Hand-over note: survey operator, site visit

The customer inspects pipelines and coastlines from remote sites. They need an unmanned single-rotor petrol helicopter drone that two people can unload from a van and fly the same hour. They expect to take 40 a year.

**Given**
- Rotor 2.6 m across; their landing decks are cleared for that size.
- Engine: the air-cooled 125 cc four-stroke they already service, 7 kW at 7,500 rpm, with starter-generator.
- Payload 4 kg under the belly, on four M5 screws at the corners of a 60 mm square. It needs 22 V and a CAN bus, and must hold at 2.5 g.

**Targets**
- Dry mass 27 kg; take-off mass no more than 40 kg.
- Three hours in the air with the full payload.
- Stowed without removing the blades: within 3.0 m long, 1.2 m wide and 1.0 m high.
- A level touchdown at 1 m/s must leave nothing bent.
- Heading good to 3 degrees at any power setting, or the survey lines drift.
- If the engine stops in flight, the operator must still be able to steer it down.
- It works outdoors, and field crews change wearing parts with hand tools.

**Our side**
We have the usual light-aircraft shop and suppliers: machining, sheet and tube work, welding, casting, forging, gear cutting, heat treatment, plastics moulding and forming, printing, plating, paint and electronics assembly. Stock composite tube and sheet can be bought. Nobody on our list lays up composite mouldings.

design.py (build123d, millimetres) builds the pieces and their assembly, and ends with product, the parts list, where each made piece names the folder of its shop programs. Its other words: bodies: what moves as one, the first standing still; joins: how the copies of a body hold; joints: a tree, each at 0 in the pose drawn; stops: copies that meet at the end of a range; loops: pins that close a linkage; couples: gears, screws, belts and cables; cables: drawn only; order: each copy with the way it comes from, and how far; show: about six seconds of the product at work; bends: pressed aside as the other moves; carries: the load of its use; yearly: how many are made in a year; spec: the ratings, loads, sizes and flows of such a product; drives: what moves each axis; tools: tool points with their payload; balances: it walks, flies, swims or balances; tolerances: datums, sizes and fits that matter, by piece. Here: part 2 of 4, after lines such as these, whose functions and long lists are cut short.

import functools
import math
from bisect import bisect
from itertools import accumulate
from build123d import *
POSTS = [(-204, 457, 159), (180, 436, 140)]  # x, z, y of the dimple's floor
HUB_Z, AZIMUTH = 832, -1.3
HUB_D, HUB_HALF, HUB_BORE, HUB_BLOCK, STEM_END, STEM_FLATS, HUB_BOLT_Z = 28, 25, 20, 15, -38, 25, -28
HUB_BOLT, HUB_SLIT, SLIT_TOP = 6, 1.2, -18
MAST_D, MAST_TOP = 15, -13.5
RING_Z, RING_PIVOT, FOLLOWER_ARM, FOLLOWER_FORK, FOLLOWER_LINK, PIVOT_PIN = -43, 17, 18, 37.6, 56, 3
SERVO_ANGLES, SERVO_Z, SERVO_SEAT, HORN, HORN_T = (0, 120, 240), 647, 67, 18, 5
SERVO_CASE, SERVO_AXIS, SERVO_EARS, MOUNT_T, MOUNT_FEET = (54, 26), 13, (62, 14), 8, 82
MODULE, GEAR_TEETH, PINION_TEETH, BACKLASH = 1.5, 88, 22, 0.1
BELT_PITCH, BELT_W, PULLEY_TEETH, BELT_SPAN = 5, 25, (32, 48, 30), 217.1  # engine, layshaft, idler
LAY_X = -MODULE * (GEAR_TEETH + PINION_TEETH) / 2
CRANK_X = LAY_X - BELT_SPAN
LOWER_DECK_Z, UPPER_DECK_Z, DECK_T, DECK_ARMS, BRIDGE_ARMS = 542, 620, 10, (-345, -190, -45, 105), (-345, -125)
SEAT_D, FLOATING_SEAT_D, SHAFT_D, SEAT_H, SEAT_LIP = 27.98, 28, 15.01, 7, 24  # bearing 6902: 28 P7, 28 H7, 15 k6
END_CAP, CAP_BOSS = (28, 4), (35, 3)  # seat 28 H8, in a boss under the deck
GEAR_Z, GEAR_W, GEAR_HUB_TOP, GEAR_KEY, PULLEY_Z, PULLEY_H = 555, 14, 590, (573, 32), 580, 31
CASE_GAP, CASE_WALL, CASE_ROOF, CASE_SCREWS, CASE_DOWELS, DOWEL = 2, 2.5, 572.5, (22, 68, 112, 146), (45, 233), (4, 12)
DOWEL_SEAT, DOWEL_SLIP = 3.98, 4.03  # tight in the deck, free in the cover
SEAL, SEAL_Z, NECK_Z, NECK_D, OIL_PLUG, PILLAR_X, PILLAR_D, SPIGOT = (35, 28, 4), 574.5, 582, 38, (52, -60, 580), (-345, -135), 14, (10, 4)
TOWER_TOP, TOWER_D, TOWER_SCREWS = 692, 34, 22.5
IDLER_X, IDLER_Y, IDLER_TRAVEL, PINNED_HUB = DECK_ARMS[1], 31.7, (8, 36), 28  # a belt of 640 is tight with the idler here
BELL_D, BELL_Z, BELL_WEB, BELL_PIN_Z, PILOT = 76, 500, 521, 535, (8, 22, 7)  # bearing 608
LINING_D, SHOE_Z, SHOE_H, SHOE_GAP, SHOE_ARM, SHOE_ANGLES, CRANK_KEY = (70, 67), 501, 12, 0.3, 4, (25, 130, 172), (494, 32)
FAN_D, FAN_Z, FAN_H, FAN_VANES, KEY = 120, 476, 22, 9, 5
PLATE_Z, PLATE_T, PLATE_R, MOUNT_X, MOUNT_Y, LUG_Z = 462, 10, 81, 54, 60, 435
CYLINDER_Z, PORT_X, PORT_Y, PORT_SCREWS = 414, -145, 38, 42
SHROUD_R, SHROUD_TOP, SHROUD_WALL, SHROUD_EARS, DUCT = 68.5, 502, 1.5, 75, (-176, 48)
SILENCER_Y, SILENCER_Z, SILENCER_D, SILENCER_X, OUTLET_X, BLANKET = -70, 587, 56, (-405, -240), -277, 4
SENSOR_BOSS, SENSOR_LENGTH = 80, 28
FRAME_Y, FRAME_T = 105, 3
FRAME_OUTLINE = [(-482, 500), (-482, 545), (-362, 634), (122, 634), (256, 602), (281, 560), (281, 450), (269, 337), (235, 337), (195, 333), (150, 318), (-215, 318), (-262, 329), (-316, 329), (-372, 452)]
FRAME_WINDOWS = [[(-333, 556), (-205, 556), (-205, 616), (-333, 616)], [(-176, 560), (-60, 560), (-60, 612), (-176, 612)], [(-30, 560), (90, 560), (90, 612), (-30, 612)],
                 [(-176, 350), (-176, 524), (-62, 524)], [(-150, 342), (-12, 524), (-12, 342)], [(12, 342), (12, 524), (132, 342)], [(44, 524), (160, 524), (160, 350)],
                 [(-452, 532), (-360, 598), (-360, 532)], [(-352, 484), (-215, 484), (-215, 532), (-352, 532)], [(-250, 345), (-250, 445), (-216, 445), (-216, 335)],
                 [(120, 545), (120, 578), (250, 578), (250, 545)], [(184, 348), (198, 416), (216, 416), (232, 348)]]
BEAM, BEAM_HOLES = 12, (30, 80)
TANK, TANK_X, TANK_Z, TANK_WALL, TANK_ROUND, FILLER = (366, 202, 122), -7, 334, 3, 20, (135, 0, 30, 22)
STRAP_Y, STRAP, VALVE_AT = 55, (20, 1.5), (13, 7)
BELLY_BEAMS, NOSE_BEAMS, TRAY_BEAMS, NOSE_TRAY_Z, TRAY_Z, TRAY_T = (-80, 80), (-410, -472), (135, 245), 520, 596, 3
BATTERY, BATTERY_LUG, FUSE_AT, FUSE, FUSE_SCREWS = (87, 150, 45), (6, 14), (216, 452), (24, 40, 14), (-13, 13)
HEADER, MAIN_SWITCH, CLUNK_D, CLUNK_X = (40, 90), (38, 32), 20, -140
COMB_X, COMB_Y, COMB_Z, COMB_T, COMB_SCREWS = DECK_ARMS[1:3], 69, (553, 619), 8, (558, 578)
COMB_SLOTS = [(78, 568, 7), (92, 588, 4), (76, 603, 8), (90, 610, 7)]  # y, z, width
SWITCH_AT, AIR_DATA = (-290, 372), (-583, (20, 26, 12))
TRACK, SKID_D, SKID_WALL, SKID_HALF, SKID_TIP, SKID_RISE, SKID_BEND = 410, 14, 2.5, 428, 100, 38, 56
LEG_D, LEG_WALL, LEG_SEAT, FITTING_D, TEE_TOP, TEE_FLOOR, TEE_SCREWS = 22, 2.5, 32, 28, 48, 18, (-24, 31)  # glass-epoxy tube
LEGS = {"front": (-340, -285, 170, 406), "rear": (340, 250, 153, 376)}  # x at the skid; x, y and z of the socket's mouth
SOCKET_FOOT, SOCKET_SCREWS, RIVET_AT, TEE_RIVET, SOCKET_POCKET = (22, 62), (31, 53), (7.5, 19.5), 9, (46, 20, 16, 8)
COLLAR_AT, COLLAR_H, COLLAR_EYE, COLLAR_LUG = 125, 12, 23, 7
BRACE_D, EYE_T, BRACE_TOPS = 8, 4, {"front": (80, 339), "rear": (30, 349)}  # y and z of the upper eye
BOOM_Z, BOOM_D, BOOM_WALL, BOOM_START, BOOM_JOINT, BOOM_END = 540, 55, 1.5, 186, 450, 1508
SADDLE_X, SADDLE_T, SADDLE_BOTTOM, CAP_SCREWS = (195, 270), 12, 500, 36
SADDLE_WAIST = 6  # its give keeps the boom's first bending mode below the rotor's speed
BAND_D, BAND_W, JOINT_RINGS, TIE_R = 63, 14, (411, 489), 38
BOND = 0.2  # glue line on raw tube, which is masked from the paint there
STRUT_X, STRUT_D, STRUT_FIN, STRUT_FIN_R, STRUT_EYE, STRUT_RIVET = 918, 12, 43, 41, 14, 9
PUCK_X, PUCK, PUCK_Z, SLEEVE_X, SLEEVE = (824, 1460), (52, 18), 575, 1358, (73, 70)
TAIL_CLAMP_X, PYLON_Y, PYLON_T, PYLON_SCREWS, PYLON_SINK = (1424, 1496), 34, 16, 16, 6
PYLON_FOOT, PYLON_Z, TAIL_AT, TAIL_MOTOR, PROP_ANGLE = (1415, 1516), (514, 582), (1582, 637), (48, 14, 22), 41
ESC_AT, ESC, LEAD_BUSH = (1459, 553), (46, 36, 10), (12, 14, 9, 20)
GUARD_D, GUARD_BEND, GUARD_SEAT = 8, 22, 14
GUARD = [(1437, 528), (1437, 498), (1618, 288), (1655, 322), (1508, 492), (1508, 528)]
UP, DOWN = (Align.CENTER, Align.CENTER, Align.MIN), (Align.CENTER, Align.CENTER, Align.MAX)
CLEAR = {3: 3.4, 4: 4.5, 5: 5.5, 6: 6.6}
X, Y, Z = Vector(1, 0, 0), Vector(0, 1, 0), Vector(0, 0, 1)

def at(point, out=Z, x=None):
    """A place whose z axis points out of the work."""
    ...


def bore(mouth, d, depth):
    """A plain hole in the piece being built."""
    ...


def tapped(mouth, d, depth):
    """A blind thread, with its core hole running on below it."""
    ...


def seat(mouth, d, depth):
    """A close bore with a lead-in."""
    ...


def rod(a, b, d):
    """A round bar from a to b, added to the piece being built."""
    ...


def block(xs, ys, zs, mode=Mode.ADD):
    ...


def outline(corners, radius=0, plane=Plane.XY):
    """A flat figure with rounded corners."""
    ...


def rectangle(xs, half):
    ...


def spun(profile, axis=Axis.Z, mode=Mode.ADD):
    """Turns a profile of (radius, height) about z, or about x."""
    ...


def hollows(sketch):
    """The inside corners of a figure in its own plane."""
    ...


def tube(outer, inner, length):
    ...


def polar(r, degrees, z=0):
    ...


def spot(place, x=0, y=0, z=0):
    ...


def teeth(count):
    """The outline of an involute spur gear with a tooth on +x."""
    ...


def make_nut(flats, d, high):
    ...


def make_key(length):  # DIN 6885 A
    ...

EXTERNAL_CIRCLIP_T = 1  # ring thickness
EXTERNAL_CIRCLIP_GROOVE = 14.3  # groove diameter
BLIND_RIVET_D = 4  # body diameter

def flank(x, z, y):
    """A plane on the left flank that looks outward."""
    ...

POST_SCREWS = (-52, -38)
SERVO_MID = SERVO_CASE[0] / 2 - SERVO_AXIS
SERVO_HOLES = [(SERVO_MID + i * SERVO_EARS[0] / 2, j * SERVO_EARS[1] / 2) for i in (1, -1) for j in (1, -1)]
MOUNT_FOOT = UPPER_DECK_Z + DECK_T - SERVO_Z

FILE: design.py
def make_servo_mount():
    post, foot, gap = SERVO_EARS[0] / 2 + 5, MOUNT_FEET / 2 + 5, SERVO_CASE[0] / 2 + 0.3
    with BuildPart() as mount:
        with BuildSketch() as face:
            half = [(foot, MOUNT_FOOT), (foot, MOUNT_FOOT + 5), (post, MOUNT_FOOT + 5), (post, 11), (gap, 11), (gap, MOUNT_FOOT + 3)]
            add(outline([*((SERVO_MID + u, v) for u, v in half), *((SERVO_MID - u, v) for u, v in half[::-1])]))
            fillet(hollows(face.sketch_local), 1.6)
        extrude(amount=-MOUNT_T)
        for x, y in SERVO_HOLES:
            bore(Pos(x, y, 0), 3, MOUNT_T)
        for s in (1, -1):
            bore(at((SERVO_MID + s * (MOUNT_FEET / 2 + 1), MOUNT_FOOT + 5, -MOUNT_T / 2), Y), CLEAR[4], 5)
    return mount.part


SERVOS = [at(polar(SERVO_SEAT, a, SERVO_Z) + polar(HORN, a + 90), polar(-1, a), polar(-1, a + 90)) for a in SERVO_ANGLES]
MOUNT_SCREWS = [p * at((SERVO_MID + s * (MOUNT_FEET / 2 + 1), MOUNT_FOOT + 5, -MOUNT_T / 2), Y) for p in SERVOS for s in (1, -1)]


# ---------------------------------------------------------------- drive; many pieces stand at their true height about their own axis
BEARING_Z = (LOWER_DECK_Z + DECK_T - SEAT_H, UPPER_DECK_Z, TOWER_TOP - 3 - SEAT_H)
DECK_TOP, SHAFT_TOP, JOURNAL = LOWER_DECK_Z + DECK_T, UPPER_DECK_Z + SEAT_H, MAST_D / 2
KEYWAY, FREEWHEEL_SEAT, FREEWHEEL_BORE, TIGHT = JOURNAL + 2.3, 20.03, 41.94, SHAFT_D / 2
PULLEY_R = [n * BELT_PITCH / (2 * math.pi) for n in PULLEY_TEETH]
CLIP_Z, SENSOR_Z = DECK_TOP + 1, GEAR_Z + GEAR_W / 2
CASE_R = [MODULE * (n / 2 + 1) + CASE_GAP for n in (GEAR_TEETH, PINION_TEETH)]
CASE_HOLES = [*(polar(CASE_R[0] + 5, s * a) for a in CASE_SCREWS for s in (1, -1)), Vector(LAY_X - CASE_R[1] - 5, 0)]
DOWEL_HOLES = [polar(CASE_R[0] + 5, a) for a in CASE_DOWELS]
CAP_SEATS = [at((x, 0, -CAP_BOSS[1]), -Z) for x in (LAY_X, 0)]
TOWER_HOLES = [polar(TOWER_SCREWS, a) for a in range(45, 360, 90)]


def make_mast():  # hardened and tempered; its circlip hands the lift to the gear's hub, and the rotor's weight to the lower bearing
    low, top, r, groove = BEARING_Z[0], HUB_Z + MAST_TOP, JOURNAL - 0.01, EXTERNAL_CIRCLIP_GROOVE / 2
    with BuildPart() as mast:
        spun([(0, low), (TIGHT - 0.5, low), (TIGHT, low + 0.5), (TIGHT, CLIP_Z - 0.05), (groove, CLIP_Z - 0.05), (groove, CLIP_Z + 1.05), (TIGHT, CLIP_Z + 1.05),
              (TIGHT, TOWER_TOP), (r, TOWER_TOP + 1), (r, top - 0.5), (r - 0.5, top), (0, top)])
        add(Pos(0, 0, GEAR_KEY[0]) * make_key(GEAR_KEY[1]), mode=Mode.SUBTRACT)
        for z, d in ((HUB_Z + RING_Z, PIVOT_PIN), (HUB_Z + HUB_BOLT_Z, HUB_BOLT)):
            bore(at((0, TIGHT, z), Y), d, SHAFT_D)
    return mast.part


def make_main_gear():  # case-hardened; it dips into the oil of its case
    tip, low, top, web, hub, hole = MODULE * (GEAR_TEETH / 2 + 1), CLIP_Z + EXTERNAL_CIRCLIP_T, GEAR_Z + GEAR_W, GEAR_Z + 4, PINNED_HUB / 2, TIGHT + 0.005
    with BuildPart() as gear:
        spun([(hole + 0.2, low), (hub, low), (hub + 1, GEAR_Z), (tip + 1, GEAR_Z), (tip + 1, top), (tip - 9, top), (tip - 9, web), (hub, web),
              (hub, GEAR_HUB_TOP), (hole + 0.4, GEAR_HUB_TOP), (hole, GEAR_HUB_TOP - 0.4), (hole, low + 0.2)])
        extrude(Pos(0, 0, low) * teeth(GEAR_TEETH), GEAR_HUB_TOP - low, mode=Mode.INTERSECT)
        for a in range(0, 360, 60):
            bore(Pos(polar(36, a, top)), 25, GEAR_W)
        keyway(low, GEAR_HUB_TOP)
    return gear.part


def case_plan():
    """The outside of the gear case, with its bosses."""
    with BuildSketch() as plan:
        for x, r in zip((0, LAY_X), CASE_R):
            with Locations((x, 0)):
                Circle(r + CASE_WALL)
        with Locations(*CASE_HOLES, *DOWEL_HOLES):
            Circle(4.5)
        add(outline(rectangle((CASE_R[0], SENSOR_BOSS), 8)))
        fillet(hollows(plan.sketch_local), 4.2)
    return plan.sketch


def make_gear_cover():  # on the lower deck, with flange sealant; it holds 90 ml of gear oil
    roof = CASE_ROOF + CASE_WALL
    with BuildPart() as cover:
        extrude(Pos(0, 0, DECK_TOP) * case_plan(), roof - DECK_TOP)
        for centre, d, top in ((Vector(), 2 * TOWER_SCREWS + 9, NECK_Z), (X * LAY_X, SEAL[0] + 6, SEAL_Z + SEAL[2]), (polar(*OIL_PLUG[:2]), 14, OIL_PLUG[2])):
            rod(centre + Z * roof, centre + Z * top, d)
        for x, r in zip((0, LAY_X), CASE_R):
            bore(Pos(x, 0, CASE_ROOF), 2 * r, CASE_ROOF - DECK_TOP)
        seat(Pos(0, 0, NECK_Z), TOWER_D, NECK_Z - CASE_ROOF)
        seat(Pos(LAY_X, 0, SEAL_Z + SEAL[2]), SEAL[0], SEAL[2])
        bore(Pos(LAY_X, 0, SEAL_Z), SEAL[1] + 2, SEAL_Z - CASE_ROOF)
        for p in CASE_HOLES:
            tapped(at(p + Z * DECK_TOP, -Z), 4, 8)
        for p in DOWEL_HOLES:
            bore(Pos(p + Z * roof), DOWEL_SLIP, roof - DECK_TOP)
        for p in TOWER_HOLES:
            bore(Pos(p + Z * NECK_Z), 4, NECK_Z - CASE_ROOF)
        bore(Pos(polar(*OIL_PLUG)), 8, OIL_PLUG[2] - CASE_ROOF)
        bore(at((SENSOR_BOSS, 0, SENSOR_Z), X), 8, SENSOR_BOSS - CASE_R[0] + 1)
    return cover.part


def make_case_neck():  # centres and squares the upper deck on the gear case
    r, spigot, out = NECK_D / 2, TOWER_D / 2 - 0.01, SPIGOT[1]
    with BuildPart() as neck:
        spun([(15, NECK_Z - out), (spigot - 0.4, NECK_Z - out), (spigot, NECK_Z - out + 0.4), (spigot, NECK_Z), (r, NECK_Z), (r, UPPER_DECK_Z),
              (spigot, UPPER_DECK_Z), (spigot, UPPER_DECK_Z + out - 0.4), (spigot - 0.4, UPPER_DECK_Z + out), (15, UPPER_DECK_Z + out)])
    return neck.part


def make_deck_pillar():  # its spigots bring the belt bridge's seats over those of the lower deck
    r, spigot, low, top = PILLAR_D / 2, SPIGOT[0] / 2 - 0.01, DECK_TOP - SPIGOT[1], UPPER_DECK_Z + SPIGOT[1]
    with BuildPart() as pillar:
        spun([(0, low), (spigot - 0.4, low), (spigot, low + 0.4), (spigot, DECK_TOP), (r, DECK_TOP), (r, UPPER_DECK_Z), (spigot, UPPER_DECK_Z), (spigot, top - 0.4), (spigot - 0.4, top), (0, top)])
        tapped(at((0, 0, low), -Z), 5, 11.5)
        tapped(Pos(0, 0, top), 5, 11.5)
    return pillar.part


def make_oil_plug():
    with BuildPart() as plug:
        add(make_nut(12, 2, 6))
        spun([(1, 0), (1, -7), (4, -7), (4, 0)])
        spun([(0, 6), (5, 6), (5, 9), (3, 10), (0, 10)])  # the breather's cap
    return plug.part


def make_end_cap():  # a steel cup in a rubber jacket, open toward the oil
    r, high = END_CAP[0] / 2 + 0.1, END_CAP[1]
    with BuildPart() as cap:
        spun([(0, 0), (r, 0), (r, high - 0.6), (r - 0.3, high), (r - 1.5, high), (r - 1.5, 1), (0, 1)])
    return cap.part


def make_layshaft():
    low, top, shoulder = BEARING_Z[0], GEAR_Z + GEAR_W + 2, PULLEY_Z + PULLEY_H
    with BuildPart() as shaft:
        spun([(0, low), (TIGHT - 0.5, low), (TIGHT, low + 0.5), (TIGHT, DECK_TOP), (9.5, DECK_TOP), (9.5, top), (SEAL[1] / 2, top), (SEAL[1] / 2, PULLEY_Z - 1), (SEAL[1] / 2 - 0.5, PULLEY_Z),
              (FREEWHEEL_SEAT / 2, PULLEY_Z), (FREEWHEEL_SEAT / 2, shoulder - 0.5), (9.5, shoulder),
              (TIGHT, shoulder), (TIGHT, SHAFT_TOP - 0.5), (TIGHT - 0.5, SHAFT_TOP), (0, SHAFT_TOP)])
        extrude(Pos(0, 0, GEAR_Z - 2) * teeth(PINION_TEETH), GEAR_W + 4)
    return shaft.part


def make_clutch_shaft():
    low = BELL_WEB + PILOT[2] + 1
    with BuildPart() as shaft:
        spun([(0, low), (TIGHT - 0.5, low), (TIGHT, low + 0.5), (TIGHT, DECK_TOP), (9.5, DECK_TOP), (9.5, PULLEY_Z), (TIGHT, PULLEY_Z), (TIGHT, SHAFT_TOP - 0.5), (TIGHT - 0.5, SHAFT_TOP), (0, SHAFT_TOP)])
        add(Pos(0, 0, PULLEY_Z + PULLEY_H / 2) * make_key(22), mode=Mode.SUBTRACT)
        bore(at((0, TIGHT, BELL_PIN_Z), Y), 5, SHAFT_D)
    return shaft.part


def make_shaft_spacer():
    low = PULLEY_Z + PULLEY_H
    with BuildPart() as spacer:
        spun([(JOURNAL + 0.05, low), (15, low), (15, low + 3), (9.5, low + 3), (9.5, UPPER_DECK_Z), (JOURNAL + 0.05, UPPER_DECK_Z)])
    return spacer.part


def make_lift_sleeve():
    return tube(19, 16, BEARING_Z[2] - GEAR_HUB_TOP)


def keyway(low, high):
    block((0, KEYWAY), (-KEY / 2, KEY / 2), (low, high), Mode.SUBTRACT)  # DIN 6885


def make_pulley(k, hole):  # HTD 5M; the layshaft's has no flanges, so that the belt slides on to it; round grooves
    r, flanged, high = PULLEY_R[k] - 0.57, k == 0, PULLEY_H - 4.2 * (k == 2)
    rim = [(r + 3, 0), (r + 3, 1), (r, 2), (r, high - 2), (r + 3, high - 1), (r + 3, high)] if flanged else [(r, 0), (r, high)]
    with BuildPart() as pulley:
        spun([(hole / 2, 0), *rim, (hole / 2, high)])
        with Locations((0, 0, high / 2)):
            with PolarLocations(r - 0.4, PULLEY_TEETH[k]):
                Cylinder(1.6, high - 4 * flanged, mode=Mode.SUBTRACT)
        if flanged:
            keyway(0, high)
    return pulley.part


def make_belt():  # the idler lies inside its slack run; teeth left off
    wheels = [(Vector(), PULLEY_R[0]), (Vector(IDLER_X - CRANK_X, IDLER_Y), PULLEY_R[2]), (X * BELT_SPAN, PULLEY_R[1])]
    normals = [math.degrees(math.atan2((b - a).Y, (b - a).X) + math.acos((r - s) / (b - a).length)) for (a, r), (b, s) in zip(wheels, wheels[1:] + wheels[:1])]
    with BuildPart() as belt:
        with BuildSketch():
            for out, mode in ((1.2, Mode.ADD), (-0.56, Mode.SUBTRACT)):
                arcs = [Edge.make_three_point_arc(*(centre + polar(r + out, off + (on - off) % 360 * f) for f in (1, 0.5, 0))) for (centre, r), on, off in zip(wheels, normals[-1:] + normals, normals)]
                add(Face(Wire([*arcs, *(Edge.make_line(a @ 1, b @ 0) for a, b in zip(arcs, arcs[1:] + arcs[:1]))])), mode=mode)
        extrude(amount=BELT_W / 2, both=True)
    return belt.part


def make_idler_post():
    top = PULLEY_Z + 1
    with BuildPart() as post:
        Cylinder(7, top - DECK_TOP, align=UP)
        bore(Pos(0, 0, top - DECK_TOP), 6, top - DECK_TOP)
    return post.part


def make_idler_stud():
    with BuildPart() as stud:
        spun([(0, -10), (3, -10), (3, 0), (7, 0), (7, 1), (5, 1), (5, 28), (7, 28), (7, 30), (0, 30)])
    return stud.part


def make_clutch_bell():  # the pilot bearing in its web centres the engine while it is bolted up
    r, web, nose, hub, hole, pilot = BELL_D / 2, BELL_WEB, BEARING_Z[0], PINNED_HUB / 2, SHAFT_D / 2 + 0.005, PILOT[1] / 2 - 0.005
    with BuildPart() as bell:
        spun([(LINING_D[0] / 2, BELL_Z), (r, BELL_Z), (r, web + 2), (r - 1, web + 3), (hub, web + 3), (hub, nose - 4), (9.5, nose - 4), (9.5, nose), (hole + 0.4, nose), (hole, nose - 0.4),
              (hole, web + PILOT[2]), (pilot, web + PILOT[2]), (pilot, web + 0.4), (pilot + 0.4, web), (LINING_D[0] / 2, web)])
        for a in range(0, 360, 60):
            bore(Pos(polar(25, a, web + 3)), 12, 3)
        bore(at((0, hub, BELL_PIN_Z), Y), 5, PINNED_HUB)
    return bell.part


def make_clutch_shoes():  # two leading shoes on long spring arms, drawn at rest; they touch at about 3,200 rpm and hold 20 N m at 7,500
    r, (toe, heel, root) = LINING_D[1] / 2 - SHOE_GAP, SHOE_ANGLES
    under = r - SHOE_ARM - 2.5
    with BuildPart() as shoes:
        with BuildSketch():
            Circle(r)
            for a in (0, 180):
                for radius, start, end in ((17, toe, heel), (under, heel, root)):
                    SlotArc(Edge.make_three_point_arc(*(polar(radius, a + t) for t in (start, (start + end) / 2, end))), 5, mode=Mode.SUBTRACT)
                for t, out in ((toe, r + 4), (heel, under)):
                    SlotCenterPoint(polar((17 + out) / 2, a + t), polar(out, a + t), 5, mode=Mode.SUBTRACT)
        extrude(amount=SHOE_H)
        seat(Pos(0, 0, SHOE_H), MAST_D, SHOE_H)
        keyway(0, SHOE_H)
    return shoes.part


def make_fan():
    with BuildPart() as fan:
        Cylinder(FAN_D / 2, 3, align=UP)
        Cylinder(13, SHOE_Z - FAN_Z, align=UP)
        with BuildSketch():
            with PolarLocations(44, FAN_VANES):
                SlotOverall(32, 3, rotation=25)
        extrude(amount=FAN_H)
        seat(Pos(0, 0, SHOE_Z - FAN_Z), MAST_D, SHOE_Z - FAN_Z)
        keyway(0, SHOE_Z - FAN_Z)
    return fan.part


SHROUD_SCREWS = [polar(SHROUD_EARS, a) for a in (0, 90, -90)]
MOUNTS = [Vector(i * MOUNT_X, j * MOUNT_Y) for i in (1, -1) for j in (1, -1)]


def make_fan_shroud():  # leads the air forward, and down over the barrel and the head
    floor = PLATE_Z + PLATE_T
    with BuildPart() as shroud:
        with BuildSketch(Plane.XY.offset(floor)) as plan:
            Circle(SHROUD_R)
            add(outline(rectangle((DUCT[0], 0), DUCT[1]), 8))
            fillet(hollows(plan.sketch_local), 6.5)
        extrude(amount=SHROUD_TOP - floor)
        with BuildSketch(Plane.XY.offset(floor)) as ears:
            add(plan.sketch_local)
            with Locations(*SHROUD_SCREWS):
                Circle(8)
            fillet(hollows(ears.sketch_local), 6.5)
        extrude(amount=3)
        with BuildSketch(Plane.XY.offset(floor)):
            add(plan.sketch_local)
            offset(amount=-SHROUD_WALL)
        extrude(amount=SHROUD_TOP - SHROUD_WALL - floor, mode=Mode.SUBTRACT)
        bore(Pos(0, 0, SHROUD_TOP), 96, SHROUD_WALL)
        for p in SHROUD_SCREWS:
            bore(Pos(p + Z * (floor + 3)), CLEAR[4], 3)
    return shroud.part


def make_engine_plate():
    with BuildPart() as plate:
        with BuildSketch() as plan:
            Circle(PLATE_R)
            with Locations((MOUNT_X, 0), (-MOUNT_X, 0)):
                Rectangle(22, 2 * FRAME_Y)
            fillet(hollows(plan.sketch_local), 6)
            Circle(15, mode=Mode.SUBTRACT)
        extrude(amount=PLATE_T)
        bore(at((0, 0, 0), -Z), 2 * PLATE_R - 22, PLATE_T - 3)
        for p in MOUNTS:
            bore(Pos(p + Z * PLATE_T), 6, PLATE_T)
            tapped(at((p.X, math.copysign(FRAME_Y, p.Y), PLATE_T / 2), Y * p.Y), 5, 11)
        for p in SHROUD_SCREWS:
            bore(Pos(p + Z * PLATE_T), 4, PLATE_T)
    return plate.part


PORT_TURNS = {-1: 30, 1: 90}  # exhaust flange, inlet flange
PORT_HOLES = [at(Vector(PORT_X, s * PORT_Y, CYLINDER_Z) + polar(k * PORT_SCREWS / 2, turn).rotate(Axis.X, 90), s * Y) for s, turn in PORT_TURNS.items() for k in (1, -1)]


def make_engine():  # one cylinder lying forward, the starter-generator under the crankcase
    with BuildPart() as engine:
        spun([(0, 352), (44, 352), (50, 358), (50, 382), (44, 385), (48, 390), (48, 440), (24, 448), (22, 456), (0, 456)])
        for p in MOUNTS:
            with BuildSketch(Plane.XY.offset(LUG_Z)):
                SlotCenterPoint(p * 0.7, p, 20)
            extrude(amount=12)
            rod(p + Z * LUG_Z, p + Z * PLATE_Z, 16)
            bore(Pos(p + Z * PLATE_Z), CLEAR[6], PLATE_Z - LUG_Z)
        rod((-30, 0, CYLINDER_Z), (-130, 0, CYLINDER_Z), 60)
        for x in range(-72, -118, -9):
            with BuildSketch(Plane.YZ.offset(x)):
                with Locations((0, CYLINDER_Z)):
                    RectangleRounded(88, 84, 14)
            extrude(amount=2.5)
        for s in (1, -1):  # baffles keep the air between the fins
            block((-117, -78), sorted((s * 43.5, s * 45)), (CYLINDER_Z - 26, PLATE_Z + PLATE_T - 1))
        for x in range(-124, -170, -6):  # fins on the head
            block((x - 2, x), (-PORT_Y + 6, PORT_Y - 6), (CYLINDER_Z + 34, CYLINDER_Z + 44))
        for xs, size in (((-170, -120), (2 * PORT_Y, 70)), ((-186, -170), (56, 54))):  # head, rocker cover
            with BuildSketch(Plane.YZ.offset(xs[0])):
                with Locations((0, CYLINDER_Z)):
                    RectangleRounded(*size, 6)
            extrude(amount=xs[1] - xs[0])
        rod((-153, 0, CYLINDER_Z), (-153, 0, CYLINDER_Z + 62), 15)  # spark plug and cap
        for s in (1, -1):
            bore(at((PORT_X, s * PORT_Y, CYLINDER_Z), s * Y), 20, 28)
        for mouth in PORT_HOLES:
            bore(mouth, 5, 12)
        bore(Pos(0, 0, 456), 20.1, 60)
    return engine.part


def make_crank():
    top, pilot, end = SHOE_Z + SHOE_H - 0.5, PILOT[0] / 2 - 0.005, BELL_WEB + PILOT[2] - 0.5
    with BuildPart() as crank:
        spun([(0, 396.1), (10, 396.1), (10, FAN_Z), (JOURNAL - 0.005, FAN_Z), (JOURNAL - 0.005, top), (5, top), (5, BELL_WEB - 0.5), (pilot, BELL_WEB - 0.5), (pilot, end - 0.5), (pilot - 0.5, end), (0, end)])
        add(Pos(0, 0, CRANK_KEY[0]) * make_key(CRANK_KEY[1]), mode=Mode.SUBTRACT)
    return crank.part


def port_flange(turn):
    with BuildSketch() as flange:
        SlotOverall(PORT_SCREWS + 14, 30, rotation=turn)
        with PolarLocations(PORT_SCREWS / 2, 2, turn):
            Circle(CLEAR[5] / 2, mode=Mode.SUBTRACT)
    return flange.sketch


def make_throttle_body():  # z is the bore's axis; the servo lies ahead of it
    with BuildPart() as body:
        extrude(port_flange(PORT_TURNS[1]), 5)
        spun([(0, 0), (15, 0), (15, 34), (0, 34)])
        block((14, 54), (-12, 24), (6, 27))
        rod((-10, 0, 12), (-30, 0, 22), 11)  # injector
        bore(Pos(0, 0, 34), 20, 34)
        bore(at((30, 0, 22), X), 5.1, 43)
    return body.part


def make_butterfly():
    with BuildPart() as valve:
        rod((-12.9, 0, 0), (29.9, 0, 0), 5)
        Cylinder(9.85, 1)
    return valve.part


def make_air_filter():
    with BuildPart() as gauze:
        spun([(15, 27), (17, 27), (17, 35), (27, 38), (27, 72), (22, 78), (0, 78), (0, 70), (10, 70), (10, 34), (15, 34)])
    return gauze.part


def exhaust(wall):
    """Header and can, drawn in by a wall; a negative one gives what is wrapped round them."""
    x = CRANK_X + PORT_X
    with BuildLine() as header:
        FilletPolyline((x, -PORT_Y, CYLINDER_Z), (x, SILENCER_Y, CYLINDER_Z), (x, SILENCER_Y, SILENCER_Z), (SILENCER_X[0] + 5, SILENCER_Y, SILENCER_Z), radius=22)
    with BuildPart() as pipe:
        with BuildSketch(flank(x, CYLINDER_Z, PORT_Y)):
            Circle(11 - wall)
        sweep(path=header.line)
        rod((SILENCER_X[0] + wall, SILENCER_Y, SILENCER_Z), (SILENCER_X[1] - wall, SILENCER_Y, SILENCER_Z), SILENCER_D - 2 * wall)
    return pipe.part


OUTLET, SILENCER_FOOT = flank(OUTLET_X, SILENCER_Z, -SILENCER_Y).location, Pos(DECK_ARMS[0], SILENCER_Y, DECK_TOP)


def make_silencer():
    with BuildPart() as silencer:
        extrude(flank(CRANK_X + PORT_X, CYLINDER_Z, PORT_Y) * port_flange(PORT_TURNS[-1]), 5)
        rod(SILENCER_FOOT.position, spot(SILENCER_FOOT, z=12), 12)
        rod(OUTLET.position, spot(OUTLET, z=42), 38)
        rod(OUTLET.position, spot(OUTLET, z=68), 18)
        add(exhaust(0))
        add(exhaust(1), mode=Mode.SUBTRACT)
        bore(OUTLET * Pos(0, 0, 68), 16, 68)
        bore(SILENCER_FOOT * Rot(180, 0, 0), 4, 5)
    return silencer.part


def make_silencer_blanket():  # keeps the heat off the shell, the belt and the tank
    with BuildPart() as blanket:
        add(exhaust(-BLANKET))
        add(exhaust(-0.03), mode=Mode.SUBTRACT)
        block((-500, -400), (-100, 0), (CYLINDER_Z - 20, CYLINDER_Z + 24), Mode.SUBTRACT)  # bare at the flange's screws
        bore(OUTLET * Pos(0, 0, 42), 38.5, 42)
        bore(SILENCER_FOOT * Pos(0, 0, 12), 12.5, 12)
    return blanket.part


def deck_plan(arms, bosses, blend=5.5):
    """A spine, with arms to the side frames and a boss round each shaft."""
    ends = min(*arms, *bosses), max(*arms, *bosses)
    with BuildSketch() as plan:
        add(outline([(ends[0], -14), (ends[1], -14), (ends[1], 14), (ends[0], 14)]))
        with Locations(*((x, 0) for x in arms)):
            Rectangle(14, 2 * FRAME_Y)
        with Locations(*((x, 0) for x in bosses)):
            Circle(22)
        if blend:
            fillet(hollows(plan.sketch_local), blend)
    return plan.sketch


def deck_threads(arms):
    for x in arms:
        for s in (1, -1):
            tapped(at((x, s * FRAME_Y, DECK_T / 2), s * Y), 5, 11)


def make_lower_deck():  # also the floor of the gear case; each seat is open below, for the anvil of the press and for a drift
    with BuildPart() as deck:
        with BuildSketch() as plan:
            add(deck_plan(DECK_ARMS, (CRANK_X,), 0))
            for x, r in zip((0, LAY_X), CASE_R):
                with Locations((x, 0)):
                    Circle(r + 9.5)
            fillet(hollows(plan.sketch_local), 5.5)
            SlotCenterPoint((IDLER_X, sum(IDLER_TRAVEL) / 2), (IDLER_X, IDLER_TRAVEL[1]), CLEAR[6], mode=Mode.SUBTRACT)  # the idler slides outward to tighten the belt
        extrude(amount=DECK_T)
        with BuildSketch() as pockets:
            Circle(CASE_R[0] - 1.5)
            Rectangle(2 * CASE_R[0], SEAT_D + 10, mode=Mode.SUBTRACT)
            fillet(pockets.vertices(), 5.5)
        extrude(amount=DECK_T - 3, mode=Mode.SUBTRACT)
        for mouth in CAP_SEATS:
            with Locations(mouth):
                Cylinder(CAP_BOSS[0] / 2, CAP_BOSS[1], align=DOWN)
            seat(mouth, *END_CAP)
        for x in (CRANK_X, LAY_X, 0):
            seat(Pos(x, 0, DECK_T), SEAT_D, SEAT_H)
            bore(Pos(x, 0, DECK_T), SEAT_LIP, DECK_T)
        for x in PILLAR_X:
            seat(Pos(x, 0, DECK_T), SPIGOT[0], SPIGOT[1] + 0.5)
        for p, d in [(Vector(DECK_ARMS[0], SILENCER_Y), CLEAR[4]), *((X * x, CLEAR[5]) for x in PILLAR_X), *((p, CLEAR[4]) for p in CASE_HOLES), *((p, DOWEL_SEAT) for p in DOWEL_HOLES)]:
            bore(Pos(p + Z * DECK_T), d, DECK_T)
        deck_threads(DECK_ARMS)
    return deck.part


def make_belt_bridge():  # it and the upper deck come off when the belt is changed
    with BuildPart() as bridge:
        extrude(deck_plan(BRIDGE_ARMS, (CRANK_X, LAY_X)), DECK_T)
        for x in (CRANK_X, LAY_X):
            seat(at((x, 0, 0), -Z), FLOATING_SEAT_D, SEAT_H + 0.3)
            bore(Pos(x, 0, DECK_T), SEAT_LIP, DECK_T)
        for x in PILLAR_X:
            seat(at((x, 0, 0), -Z), SPIGOT[0], SPIGOT[1] + 0.5)
            bore(Pos(x, 0, DECK_T), CLEAR[5], DECK_T)
        deck_threads(BRIDGE_ARMS)
    return bridge.part


def make_upper_deck():
    with BuildPart() as deck:
        with BuildSketch() as plan:
            Circle(92)
            with Locations(*((x, 0) for x in DECK_ARMS[2:])):
                Rectangle(14, 2 * FRAME_Y)
            add(outline([(70, -40), (DECK_ARMS[-1], -40), (DECK_ARMS[-1], 40), (70, 40)]))
            fillet(hollows(plan.sketch_local), 5.5)
            with Locations((LAY_X - 20, 0)):  # room for the belt bridge
                SlotCenterToCenter(40, 47, mode=Mode.SUBTRACT)
            with Locations(polar(57, 60), polar(57, -60)):
                Circle(21, mode=Mode.SUBTRACT)
            with PolarLocations(47, len(SERVO_ANGLES)):
                SlotOverall(34, 22, rotation=90, mode=Mode.SUBTRACT)
        extrude(amount=DECK_T)
        seat(at((0, 0, 0), -Z), TOWER_D, DECK_T)
        for screw in MOUNT_SCREWS:
            bore(Pos(screw.position.X, screw.position.Y, DECK_T), 4, DECK_T)
        for p in (*TOWER_HOLES, *(X * x for x in POST_SCREWS)):
            bore(Pos(p + Z * DECK_T), CLEAR[4], DECK_T)
        deck_threads(DECK_ARMS[2:])
    return deck.part


def make_mast_tower():  # it slides off its bearing, which stays on the mast
    foot, r, lip = UPPER_DECK_Z + DECK_T, TOWER_D / 2 - 0.01, BEARING_Z[2] + SEAT_H
    with BuildPart() as tower:
        spun([(14.5, foot - 5), (r - 0.4, foot - 5), (r, foot - 4.6), (r, foot), (28, foot), (28, foot + 5), (r + 0.5, foot + 5), (r + 0.5, TOWER_TOP - 2), (r - 1.5, TOWER_TOP), (SEAT_LIP / 2, TOWER_TOP),
              (SEAT_LIP / 2, lip), (FLOATING_SEAT_D / 2, lip), (FLOATING_SEAT_D / 2, lip - SEAT_H - 1), (14.5, lip - SEAT_H - 2)])
        for p in TOWER_HOLES:
            bore(Pos(p + Z * (foot + 5)), CLEAR[4], 5)
    return tower.part


SENSOR = at((CASE_R[0] - CASE_GAP + 0.8, 0, SENSOR_Z), X, Y)


def make_speed_sensor():  # counts the main gear's teeth
    with BuildPart() as sensor:
        Cylinder(4, SENSOR_LENGTH, align=UP)
    return sensor.part

# ---------------------------------------------------------------- landing gear
class Leg:
    """A leg from the skid's axis to its socket's mouth; side is -1 on the left."""

    def __init__(self, end, side):
        foot_x, x, y, z = LEGS[end]
        self.foot, self.mouth = Vector(foot_x, side * TRACK, SKID_D / 2), Vector(x, side * y, z)
        self.axis, self.length = (self.mouth - self.foot).normalized(), (self.mouth - self.foot).length
        self.inward, self.reach = -side * Y, y - FRAME_Y - FRAME_T
        self.up = (self.axis - Y * self.axis.Y).normalized()
        self.splay, self.rake = math.degrees(math.asin(abs(self.axis.Y))), math.degrees(math.asin(abs(self.axis.X)))
        self.socket = at(self.mouth, self.up, self.inward.cross(self.up))
        self.tube = at(self.foot + self.axis * TEE_FLOOR, self.axis, self.inward.cross(self.up))
        self.tee = at(self.foot, self.axis, X * self.axis.X)
        self.rivet = self.tube * at((0, -FITTING_D / 2, TEE_RIVET), -Y)
        self.pocket = Rot(-self.splay, 0, 0) * at((0, -FITTING_D / 2, SOCKET_POCKET[0]), -Y)
        self.collar = at(self.foot + self.axis * COLLAR_AT, self.axis * -side, self.fore())
        self.lower_eye = spot(self.collar, COLLAR_LUG + EYE_T / 2, COLLAR_EYE)
        y, z = BRACE_TOPS[end]
        start = self.lower_eye + Y * (side * y - self.lower_eye.Y)
        self.upper_eye = start + self.up * ((z - start.Z) / self.up.Z)
        self.brace = at(self.lower_eye, self.fore(), self.upper_eye - self.lower_eye)
        self.beam = at((self.upper_eye - Y * self.upper_eye.Y) - self.fore() * (BEAM + EYE_T) / 2, self.fore(), Y)

    def fore(self):
        """Square to the leg's plane, toward the tail."""
        return Y.cross(self.up)


FOUR_LEGS = [Leg(end, side) for end in LEGS for side in (-1, 1)]
FRONT, REAR = FOUR_LEGS[:2], FOUR_LEGS[2:]


def make_socket(leg):
    lean, r = Rot(-leg.splay, 0, 0), FITTING_D / 2
    side = lambda across, along: tuple(spot(lean, 0, across, along))[1:]
    with BuildPart() as socket:
        with BuildSketch(Plane.YZ) as face:
            add(outline([side(-r, 0), side(r, 0), side(r, 28), (leg.reach, SOCKET_FOOT[0]), (leg.reach, SOCKET_FOOT[1]), (side(-r, 58)[0] + 2, SOCKET_FOOT[1]), side(-r, 58)]))
            fillet(hollows(face.sketch_local), 5.5)
        extrude(amount=r, both=True)
        with BuildSketch(Plane(lean)):
            Rectangle(FITTING_D + 2, FITTING_D + 2)
            Circle(r - 0.3, mode=Mode.SUBTRACT)
        extrude(amount=24, mode=Mode.SUBTRACT)
        seat(lean * Rot(180, 0, 0), LEG_D + 0.1, LEG_SEAT)
        for s in (1, -1):
            with BuildSketch(Plane.YZ.offset(s * r)):
                add(outline([(24, 45), (leg.reach - 4, 36), (leg.reach - 4, SOCKET_FOOT[1] - 4), (24, SOCKET_FOOT[1] - 4)], 4.2))
            extrude(amount=-s * 8, mode=Mode.SUBTRACT)
        with BuildSketch(Plane(leg.pocket)):
            RectangleRounded(*SOCKET_POCKET[1:3], 4.2)
        extrude(amount=-SOCKET_POCKET[3], mode=Mode.SUBTRACT)
        for z in SOCKET_SCREWS:
            tapped(at((0, leg.reach, z), Y), 6, 10.6)
        for s in RIVET_AT:
            bore(lean * at((0, -r, s), -Y), BLIND_RIVET_D + 0.1, 4)
    return socket.part


def make_leg(leg):
    with BuildPart() as shank:
        add(tube(LEG_D, LEG_D - 2 * LEG_WALL, leg.length - TEE_FLOOR + LEG_SEAT))
        for z in (TEE_RIVET, *(leg.length - TEE_FLOOR + s for s in RIVET_AT)):
            bore(at((0, -LEG_D / 2, z), -Y), BLIND_RIVET_D + 0.1, 4)
    return shank.part


def make_tee(leg):
    """z is the leg's axis; the skid runs through the origin."""
    skid, r, lug = Rot(0, -leg.rake, 0), FITTING_D / 2, TEE_TOP - 10
    side = lambda along, up: (spot(skid, along, 0, up).X, spot(skid, along, 0, up).Z)
    a, b = TEE_SCREWS[0] - 5, TEE_SCREWS[1] + 5
    with BuildPart() as tee:
        with BuildSketch(Plane.XY.offset(-12)) as plan:
            Circle(r)
            add(outline([(a - 3, -4.5), (-4.5, -13.25), (3.6, -13.5), (b + 3, -4.5), (b + 3, 4.5), (3.6, 13.5), (-4.5, 13.25), (a - 3, 4.5)]))
        extrude(amount=TEE_TOP + 12)
        with BuildSketch(Plane.XY.offset(lug)) as lugs:
            add(plan.sketch_local)
            Rectangle(10, 2 * r + 20)
            fillet([v for v in hollows(lugs.sketch_local) if abs(abs(v.X) - 5) < 0.01], 3.2)
        extrude(amount=TEE_TOP - lug)
        with BuildSketch(Plane.XZ) as face:
            add(outline([side(a, 4), side(b, 4), side(b, 10), side(b - 11, 10), (r, 27), (r, TEE_TOP), (-r, TEE_TOP), (-r, 22), side(a + 11, 10), side(a, 10)]))
            fillet(hollows(face.sketch_local), 4.2)
        extrude(amount=r + 10, both=True, mode=Mode.INTERSECT)
        bore(skid * at((60, 0, 0), X), SKID_D, 120)
        seat(Pos(0, 0, TEE_TOP), LEG_D + 0.1, TEE_TOP - TEE_FLOOR)
        for x in TEE_SCREWS:
            bore(skid * Pos(x, 0, 10), CLEAR[3], 6)
        rivet = (leg.tee.inverse() * leg.rivet).position
        for s in (1, -1):  # the outer hole takes the rivet, the inner one lets the glue out
            bore(at((rivet.X, s * rivet.Y, rivet.Z), (rivet.X, s * rivet.Y, 0)), BLIND_RIVET_D + 0.1, 4)
    return tee.part


def make_leg_collar():
    with BuildPart() as collar:
        with BuildSketch() as plan:
            Circle(FITTING_D / 2)
            Rectangle(2 * COLLAR_LUG, COLLAR_EYE + 5, align=(Align.CENTER, Align.MIN))
            fillet(hollows(plan.sketch_local), 3.2)
            Circle(LEG_D / 2, mode=Mode.SUBTRACT)
            Rectangle(2.5, 40, align=(Align.CENTER, Align.MIN), mode=Mode.SUBTRACT)
        extrude(amount=COLLAR_H / 2, both=True)
        bore(at((COLLAR_LUG, COLLAR_EYE, 0), X), CLEAR[4], COLLAR_LUG)
        bore(at((0, COLLAR_EYE, 0), X), 4, COLLAR_LUG)
    return collar.part


def make_brace(leg):
    span = (leg.upper_eye - leg.lower_eye).length
    with BuildPart() as brace:
        rod((-6, 0, 0), (span + 6, 0, 0), BRACE_D)
        for xs in ((-6, 12), (span - 22, span + 6)):
            for zs in ((EYE_T / 2, BRACE_D), (-BRACE_D, -EYE_T / 2)):
                block(xs, (-BRACE_D, BRACE_D), zs, Mode.SUBTRACT)
        for x in (0, span):
            bore(Pos(x, 0, EYE_T), 4.2, 2 * EYE_T)
    return brace.part


SKID_TIPS = [at(Vector(s * SKID_HALF, 0, 0) + (out := Vector(s * math.cos(math.radians(SKID_RISE)), 0, math.sin(math.radians(SKID_RISE)))) * SKID_TIP, out, Y) for s in (-1, 1)]


def tee_screws(leg):
    return [leg.tee * Rot(0, -leg.rake, 0) * Pos(x, 0, 10) for x in TEE_SCREWS]


def skid_place(leg):
    return Pos(0, leg.foot.Y, leg.foot.Z)


def skid_holes(side):
    return [skid_place(leg).inverse() * screw * Pos(0, 0, -3) for leg in FOUR_LEGS[side::2] for screw in tee_screws(leg)]


def make_skid(side):
    with BuildLine() as line:
        FilletPolyline(SKID_TIPS[0].position, (-SKID_HALF, 0, 0), (SKID_HALF, 0, 0), SKID_TIPS[1].position, radius=SKID_BEND)
    with BuildPart() as skid:
        with BuildSketch(Plane(SKID_TIPS[0])):
            Circle(SKID_D / 2)
            Circle(SKID_D / 2 - SKID_WALL, mode=Mode.SUBTRACT)
        sweep(path=line.line)
        for mouth in skid_holes(side):
            bore(mouth * Pos(0, 0, 0.5), 3, SKID_D + 1)  # tapped through both walls
    return skid.part


def make_skid_plug():
    r = SKID_D / 2 - SKID_WALL - 0.05
    with BuildPart() as plug:
        spun([(0, -12), (r - 0.5, -12), (r, -11.5), (r, 0), (SKID_D / 2, 0), (SKID_D / 2, 2), (5.5, 5), (3, 6.5), (0, 6.5)])
    return plug.part


# ---------------------------------------------------------------- boom and tail; rings lie in xy with y up and z along the boom
def on_boom(x, turn=0):
    return at((x, 0, BOOM_Z), X, Y) * Rot(0, 0, turn)


BOOM_BORE, BAND_BORE = BOOM_D - 2 * BOOM_WALL, BOOM_D + 2 * BOND
BOOM_HOLES = [*((x, Y, 9) for x in (*PUCK_X, SLEEVE_X)), (ESC_AT[0], -X, LEAD_BUSH[1])]
TIES = [polar(TIE_R, a) for a in range(45, 360, 90)]
AERIAL_SEAT, AERIAL_SOCKET = 42, (16, 7)


def make_boom_root():
    return tube(BOOM_D, BOOM_BORE, BOOM_JOINT - BOOM_START)


def make_boom():
    with BuildPart() as boom:
        add(tube(BOOM_D, BOOM_BORE, BOOM_END - BOOM_JOINT))
        for x, out, d in BOOM_HOLES:
            bore(at(out * BOOM_D / 2 + Z * (x - BOOM_JOINT), out), d, 4)
    return boom.part


def make_boom_spigot():
    r, loose = BOOM_BORE / 2 - BOND, BOOM_BORE / 2 - 0.3
    with BuildPart() as spigot:
        spun([(r - 2, -40), (r - 0.5, -40), (r, -39.5), (r, -1), (loose, 0), (loose, 39.5), (loose - 0.5, 40), (r - 2, 40)])
    return spigot.part


def make_boom_plug():
    with BuildPart() as plug:
        spun([(0, 0), (BOOM_BORE / 2 - 2, 0), (BOOM_BORE / 2 - 2, -8), (BOOM_BORE / 2 - BOND, -8), (BOOM_BORE / 2 - BOND, 0), (BOOM_D / 2, 0), (BOOM_D / 2, 1), (BOOM_D / 2 - 2, 2.5), (0, 2.5)])
    return plug.part


def make_joint_ring():
    with BuildPart() as ring:
        with BuildSketch() as face:
            Circle(BAND_D / 2)
            for p in TIES:
                SlotCenterPoint(p * 0.8, p, 10)
            Rectangle(14, AERIAL_SEAT, align=(Align.CENTER, Align.MIN))
            fillet(hollows(face.sketch_local), 3.2)
        extrude(amount=BAND_W / 2, both=True)
        seat(Pos(0, 0, BAND_W / 2), BAND_BORE, BAND_W)
        for p in TIES:
            bore(Pos(p + Z * BAND_W / 2), CLEAR[4], BAND_W)
        tapped(at((0, AERIAL_SEAT, 0), Y), 6, 8)
    return ring.part


def make_post(d, length, thread):
    with BuildPart() as post:
        spun([(0, 0), (d / 2 - 0.4, 0), (d / 2, 0.4), (d / 2, length - 0.4), (d / 2 - 0.4, length), (0, length)])
        tapped(at((0, 0, 0), -Z), thread, 9)
        tapped(Pos(0, 0, length), thread, 9)
    return post.part


class Strut:
    """From a collar under a rear socket to a fin of the boom's band."""

    def __init__(self, leg):
        side = math.copysign(1, leg.foot.Y)
        radial = Vector(0, side * math.sin(math.radians(STRUT_FIN)), -math.cos(math.radians(STRUT_FIN)))
        face = Vector(0, -side * radial.Z, side * radial.Y)
        self.top = Vector(STRUT_X, 0, BOOM_Z) + radial * STRUT_FIN_R + face * (3 + EYE_T / 2)
        centre = self.low = leg.mouth - leg.axis * (COLLAR_H / 2 + 0.1)
        for _ in range(4):
            across = (self.top - self.low).cross(leg.axis).normalized()
            across *= math.copysign(1, across.Y * side)
            self.collar = at(centre, leg.axis * -side, across)
            self.low = spot(self.collar, COLLAR_LUG + EYE_T / 2, COLLAR_EYE)
        self.axis, self.length = (self.top - self.low).normalized(), (self.top - self.low).length
        self.eyes = [at(self.low, self.axis, across), at(self.top, -self.axis, face - self.axis * face.dot(self.axis))]
        self.screws = [at(self.low + across * EYE_T / 2, across), at(self.top + face * (EYE_T / 2 + 0.1), face)]
        self.tube = at(self.low + self.axis * (STRUT_EYE + 4), self.axis, across)
        self.rivet = self.tube * at((STRUT_D / 2, 0, STRUT_RIVET), X)  # the upper eye is bonded in place, where it finds its own angle


STRUTS = [Strut(leg) for leg in REAR]


def make_strut():
    strut = STRUTS[0]
    with BuildPart() as stay:
        add(tube(STRUT_D, STRUT_D - 2, strut.length - 2 * (STRUT_EYE + 4)))
        bore(strut.tube.inverse() * strut.rivet, 3.1, STRUT_D)
    return stay.part


def make_strut_eye():
    r, neck = STRUT_D / 2, STRUT_EYE + 4
    with BuildPart() as eye:
        spun([(0, -5), (3.5, -5), (5, -3.5), (5, STRUT_EYE - 1), (r, STRUT_EYE + 1), (r, neck), (r - 1.1, neck), (r - 1.1, neck + 17.5), (r - 1.5, neck + 18), (0, neck + 18)])
        for xs in ((EYE_T / 2, r), (-r, -EYE_T / 2)):
            block(xs, (-r, r), (-5, STRUT_EYE - 3), Mode.SUBTRACT)
        bore(at((r, 0, 0), X), CLEAR[4], STRUT_D)
        bore(at((r, 0, neck + STRUT_RIVET), X), 3.1, STRUT_D)
    return eye.part


def make_strut_band():
    with BuildPart() as band:
        with BuildSketch() as face:
            Circle(BAND_D / 2)
            for s in (1, -1):
                Rectangle(6, STRUT_FIN_R + 6, rotation=180 + s * STRUT_FIN, align=(Align.CENTER, Align.MIN))
            fillet(hollows(face.sketch_local), 3.2)
        extrude(amount=BAND_W / 2, both=True)
        seat(Pos(0, 0, BAND_W / 2), BAND_BORE, BAND_W)
        for s in (1, -1):
            bore(Rot(0, 0, 180 + s * STRUT_FIN) * at((3, STRUT_FIN_R, 0), X), 4, 6)
    return band.part


def make_tail_clamp():
    with BuildPart() as clamp:
        with BuildSketch() as face:
            Circle(BAND_D / 2)
            add(outline([(-PYLON_Y, -22), (0, -22), (0, 22), (-PYLON_Y, 22)]))
            add(outline([(0, -8), (43, -8), (43, 8), (0, 8)]))
            fillet(hollows(face.sketch_local), 3.2)
            Circle(BOOM_D / 2, mode=Mode.SUBTRACT)
            Rectangle(50, 3, align=(Align.MIN, Align.CENTER), mode=Mode.SUBTRACT)
        extrude(amount=BAND_W / 2, both=True)
        bore(at((38.5, 8, 0), Y), CLEAR[4], 8)
        bore(at((38.5, 0, 0), Y), 4, 8)
        for y in (PYLON_SCREWS, -PYLON_SCREWS):
            tapped(at((-PYLON_Y, y, 0), -X), 4, 7)
    return clamp.part


PYLON = flank(0, 0, PYLON_Y).location
PYLON_HOLES = [(x, BOOM_Z + s * PYLON_SCREWS) for x in TAIL_CLAMP_X for s in (1, -1)]
MOTOR_HOLES = [Vector(TAIL_AT) + polar(12.5, a) for a in range(0, 360, 90)]


def make_tail_pylon():
    """Lies in the side view: x aft, y up, z outward."""
    motor, r = Vector(TAIL_AT), TAIL_MOTOR[0] / 2
    with BuildPart() as pylon:
        with BuildSketch():
            add(outline([(PYLON_FOOT[0], PYLON_Z[0]), (PYLON_FOOT[1], PYLON_Z[0]), tuple(motor + polar(r, -38))[:2], tuple(motor + polar(r, 116))[:2], (PYLON_FOOT[0], PYLON_Z[1])]))
            with Locations(motor):
                Circle(r)
            add(outline([(1448, 584), (1508, 584), (1508, 613)], 4.2), mode=Mode.SUBTRACT)
            add(outline([(1516, 574), (1561, 616), (1553, 634), (1516, 616)], 4.2), mode=Mode.SUBTRACT)
        extrude(amount=PYLON_T)
        with BuildSketch(Plane.XY.offset(PYLON_T)):
            with Locations(ESC_AT):
                RectangleRounded(ESC[0] + 1, ESC[1] + 1, 4.2)
        extrude(amount=-ESC[2], mode=Mode.SUBTRACT)
        with BuildSketch(Plane.XY.offset(PYLON_T)):  # channel for the motor's leads
            SlotCenterPoint((1500, 578), (1476, 564), 9)
        extrude(amount=-8, mode=Mode.SUBTRACT)
        bore(Pos(ESC_AT[0], BOOM_Z + 1, PYLON_T), LEAD_BUSH[1], PYLON_T)
        bore(Pos(motor + Z * PYLON_T), 10, PYLON_T)
        for x, z in PYLON_HOLES:
            bore(Pos(x, z, PYLON_T), CLEAR[4], PYLON_T)
            bore(Pos(x, z, PYLON_T), 8, PYLON_SINK)
        for p in MOTOR_HOLES:
            bore(Pos(p + Z * PYLON_T), CLEAR[3], PYLON_T)
        for x, z in (GUARD[0], GUARD[-1]):
            bore(at((x, PYLON_Z[0], PYLON_T / 2), -Y), GUARD_D + 0.4, GUARD_SEAT)
    return pylon.part


def make_tail_guard():
    with BuildLine() as line:
        FilletPolyline(*GUARD, radius=GUARD_BEND)
    with BuildPart() as guard:
        with BuildSketch(Plane(GUARD[0], z_dir=Y)):
            Circle(GUARD_D / 2)
        sweep(path=line.line)
    return guard.part


def make_tail_stator():
    with BuildPart() as stator:
        spun([(2.05, 0), (TAIL_MOTOR[0] / 2 - 1, 0), (TAIL_MOTOR[0] / 2, 2), (TAIL_MOTOR[0] / 2, TAIL_MOTOR[1]), (20.5, TAIL_MOTOR[1]), (20.5, sum(TAIL_MOTOR[1:]) - 6), (2.05, sum(TAIL_MOTOR[1:]) - 6)])
        for p in MOTOR_HOLES:
            bore(at(p - Vector(TAIL_AT), -Z), 3, 6)
    return stator.part


def make_tail_bell():
    r, low, top = TAIL_MOTOR[0] / 2, TAIL_MOTOR[1] + 0.5, TAIL_MOTOR[1] + TAIL_MOTOR[2]
    with BuildPart() as bell:
        spun([(0, 0.2), (2, 0.2), (2, top - 5.9), (20.8, top - 5.9), (20.8, low), (r, low), (r, top - 4), (14, top), (2, top), (2, top + 6), (0, top + 6)])
        for x in (-6, 6):
            bore(Pos(x, 0, top), 3, 5)
    return bell.part


def make_puck_saddle():
    top = PUCK_Z - BOOM_Z
    with BuildPart() as saddle:
        with BuildSketch(Plane.XZ.offset(-top)):
            RectangleRounded(44, 46, 10)
        extrude(amount=top - 14)
        Cylinder(BOOM_D / 2 + 0.03, 60, mode=Mode.SUBTRACT)
        rod((0, BOOM_BORE / 2 - 1, 0), (0, top, 0), 8.7)  # lines the boom's hole, for the lead
        bore(at((0, top, 0), Y), 6.2, top)
    return saddle.part


def make_puck():
    r = PUCK[0] / 2
    with BuildPart() as puck:
        Cylinder(r, PUCK[1], align=UP)
        fillet(puck.edges().sort_by(Axis.Z)[-1], 8)
    return puck.part


def make_compass_sleeve():
    with BuildPart() as sleeve:
        Cylinder(SLEEVE[0] / 2, SLEEVE[1])
        chamfer(sleeve.edges().filter_by(GeomType.CIRCLE), 6)
        fillet([e for e in sleeve.edges().filter_by(GeomType.CIRCLE) if e.radius > SLEEVE[0] / 2 - 1], 14)
        for s in (1, -1):
            seat(at((0, 0, s * SLEEVE[1] / 2), s * Z), BAND_BORE, SLEEVE[1] / 2)
        block((-10, 10), (20, 33), (-14, 14), Mode.SUBTRACT)  # the compass is potted in here
        block((-2, 2), (20, 31), (-SLEEVE[1] / 2, 0), Mode.SUBTRACT)  # its lead trails through this groove while the sleeve slides home; filled afterwards
    return sleeve.part


def make_aerial(base, tip, length, cap=0):  # the foot is the earth; the insulated radiator is fed through the swivelling socket on its side
    end = [(tip / 2, length - cap), (tip / 2 + 1, length - cap), (tip / 2 + 1, length - 2)] if cap else [(tip / 2, length - 2)]
    with BuildPart() as aerial:
        spun([(0, -7), (3, -7), (3, 0), (7, 0), (7, 12), (base / 2, 14), (base / 2, 45), (tip / 2, length * 0.6), *end, (tip / 2 - 1.5, length), (0, length)])
        rod((0, 0, AERIAL_SOCKET[1]), (0, *AERIAL_SOCKET), 6.3)
    return aerial.part


# ---------------------------------------------------------------- frame and equipment
TANK_ENDS = [TANK_X + s * ((TANK[0] + BEAM) / 2 + STRAP[1]) for s in (-1, 1)]
BEAMS = [*(at((x, 0, TANK_Z - BEAM / 2), Z, Y) for x in BELLY_BEAMS), *(at((x, 0, 405), X, Y) for x in TANK_ENDS), FRONT[0].beam, REAR[0].beam,
         *(at((x, 0, NOSE_TRAY_Z - BEAM / 2), Z, Y) for x in NOSE_BEAMS), *(at((x, 0, TRAY_Z - BEAM / 2), Z, Y) for x in TRAY_BEAMS)]
SADDLE_SCREWS = (SADDLE_BOTTOM + 8, SADDLE_BOTTOM + 24)
FRAME_HOLES = [*((x, LOWER_DECK_Z + DECK_T / 2) for x in DECK_ARMS), *((x, UPPER_DECK_Z + DECK_T / 2) for x in (*DECK_ARMS[2:], *BRIDGE_ARMS)),
               *((CRANK_X + s * MOUNT_X, PLATE_Z + PLATE_T / 2) for s in (1, -1)),
               *((x, z) for x in SADDLE_X for z in SADDLE_SCREWS), *((b.position.X, b.position.Z) for b in BEAMS)]
COMB_HOLES, FUSE_HOLES = [(x, z) for x in COMB_X for z in COMB_SCREWS], [(FUSE_AT[0], FUSE_AT[1] + z) for z in FUSE_SCREWS]
SOCKET_HOLES = [[leg.socket * at((0, leg.reach + FRAME_T, z), Y) for z in SOCKET_SCREWS] for leg in FOUR_LEGS]


def make_side_frame():
    """Lies in the side view: x aft, y up."""
    with BuildPart() as frame:
        with BuildSketch():
            add(outline(FRAME_OUTLINE, 6))
            for corners in FRAME_WINDOWS:
                add(outline(corners, 7), mode=Mode.SUBTRACT)
            holes = [*((p, CLEAR[5]) for p in FRAME_HOLES), *(((x, z), CLEAR[4]) for x, z, y in POSTS), (SWITCH_AT, 6.2), *((p, CLEAR[3]) for p in COMB_HOLES + FUSE_HOLES),
                     *(((p.position.X, p.position.Z), CLEAR[6]) for pair in SOCKET_HOLES[::2] for p in pair)]
            for centre, d in holes:
                with Locations(centre):
                    Circle(d / 2, mode=Mode.SUBTRACT)
        extrude(amount=FRAME_T)
    return frame.part


def make_cable_comb():  # keeps leads and hose off the gears and the belt; the side frame shuts its slots
    with BuildPart() as comb:
        with BuildSketch(Plane.YZ):
            add(outline([(COMB_Y, COMB_Z[0]), (FRAME_Y, COMB_Z[0]), (FRAME_Y, COMB_Z[1]), (COMB_Y, COMB_Z[1])]))
            for y, z, width in COMB_SLOTS:
                SlotCenterPoint((FRAME_Y, z), (y, z), width, mode=Mode.SUBTRACT)
        extrude(amount=COMB_T / 2, both=True)
        for z in COMB_SCREWS:
            bore(at((0, FRAME_Y, z), Y), 2.3, 9)
    return comb.part


def make_cross_beam():
    with BuildPart() as beam:
        Box(2 * FRAME_Y, BEAM, BEAM)
        for s in (1, -1):
            tapped(at((s * FRAME_Y, 0, 0), s * X), 5, 11)
            for x in BEAM_HOLES:
                bore(Pos(s * x, 0, BEAM / 2), 4, BEAM)
    return beam.part


def make_boom_saddle():  # the battery is strapped under it, between two lugs
    low, lug = SADDLE_BOTTOM - BOOM_Z, BATTERY[1] / 2 + 0.5
    with BuildPart() as saddle:
        with BuildSketch() as face:
            half = [(lug, low), (lug, low - BATTERY_LUG[1]), (lug + BATTERY_LUG[0], low - BATTERY_LUG[1]), (lug + BATTERY_LUG[0], low), (FRAME_Y, low), (FRAME_Y, low + 32), (88, low + 32), (78, low + SADDLE_WAIST), (48, low + SADDLE_WAIST), (CAP_SCREWS + 7, -0.5)]
            add(outline([*half, *((-x, y) for x, y in half[::-1])]))
            fillet(hollows(face.sketch_local), 5.5)
            Circle(BOOM_D / 2, mode=Mode.SUBTRACT)
        extrude(amount=SADDLE_T / 2, both=True)
        for s in (1, -1):
            tapped(at((s * CAP_SCREWS, -0.5, 0), Y), 5, 11)
            for z in SADDLE_SCREWS:
                tapped(at((s * FRAME_Y, z - BOOM_Z, 0), s * X), 5, 11)
    return saddle.part


def make_boom_cap():
    with BuildPart() as cap:
        with BuildSketch() as face:
            Circle(BOOM_D / 2 + 4.5)
            Rectangle(2 * CAP_SCREWS + 14, 42)
            fillet(hollows(face.sketch_local), 3.2)
            Circle(BOOM_D / 2, mode=Mode.SUBTRACT)
            add(outline([(-50, -50), (50, -50), (50, 0.5), (-50, 0.5)]), mode=Mode.SUBTRACT)
        extrude(amount=SADDLE_T / 2, both=True)
        for s in (1, -1):
            bore(at((s * CAP_SCREWS, 21, 0), Y), CLEAR[5], 21)
    return cap.part


def tank_body(wall=0):
    with BuildPart() as body:
        Box(*(s - 2 * wall for s in TANK))
        fillet(body.edges(), TANK_ROUND - wall)
        neck = Vector(FILLER[0] - TANK_X, FILLER[1], TANK[2] / 2)
        rod(neck - Z * 10, neck + Z * (FILLER[3] - wall), FILLER[2] + 4 - 2 * wall)
    return body.part


def make_fuel_tank():  # 8 litres: brimful, the aircraft stays under 40 kg
    with BuildPart() as tank:
        add(tank_body())
        add(tank_body(TANK_WALL), mode=Mode.SUBTRACT)
        bore(Pos(FILLER[0] - TANK_X, FILLER[1], TANK[2] / 2 + FILLER[3]), 24, 6)
    return tank.part


def make_tank_cap():  # an expanding stopper, drawn with its 3 mm of rubber 0.5 into the neck; it lifts out under the beam, with hose and clunk
    with BuildPart() as cap:
        spun([(0, -12), (11, -12), (12.5, -10), (12.5, 0), (17, 0), (17, 4), (9, 4), (9, 12), (0, 12)])
        rod((0, -20, 8), (0, 20, 8), 5)  # feed and vent
    return cap.part


def make_clunk():  # it follows the fuel to the low end of the tank
    with BuildPart() as clunk:
        Sphere(CLUNK_D / 2)
        bore(at((CLUNK_D / 2, 0, 0), X), 6, 6)
    return clunk.part


def beam_flange():
    """Lies on a cross beam, over one pair of its holes."""
    span = BEAM_HOLES[1] - BEAM_HOLES[0]
    with BuildSketch() as flange:
        SlotCenterToCenter(span, BEAM)
        with Locations((span / 2, 0), (-span / 2, 0)):
            Circle(CLEAR[4] / 2, mode=Mode.SUBTRACT)
    return flange.sketch


HEADER_AXIS, HEADER_TOP = 3 + HEADER[0] / 2, 17
HEADER_PORTS = [*(at((x, HEADER_TOP + 3, HEADER_AXIS - 13), (0, 1, -0.75)) for x in (-8, 8)), at((-12, 6, HEADER_AXIS + 24), Z)]  # from the tank, to the injector, from the fill valve


def make_header_tank():  # filled on the way to the tank; its 80 ml carry the engine through a minute of slosh
    with BuildPart() as header:
        extrude(beam_flange(), 3)
        block((-8, 8), (-BEAM / 2, BEAM / 2), (3, 8))
        rod((0, HEADER_TOP - HEADER[1], HEADER_AXIS), (0, HEADER_TOP, HEADER_AXIS), HEADER[0])
        for port in HEADER_PORTS:
            rod(spot(port, z=-12), port.position, 5)
    return header.part


def make_main_switch():
    with BuildPart() as switch:
        extrude(beam_flange(), 3)
        Cylinder(MAIN_SWITCH[0] / 2, MAIN_SWITCH[1], align=UP)
        Cylinder(9, MAIN_SWITCH[1] + 6, align=UP)
        block((-17, 17), (-3, 3), (MAIN_SWITCH[1] + 4, MAIN_SWITCH[1] + 18))  # the key
    return switch.part
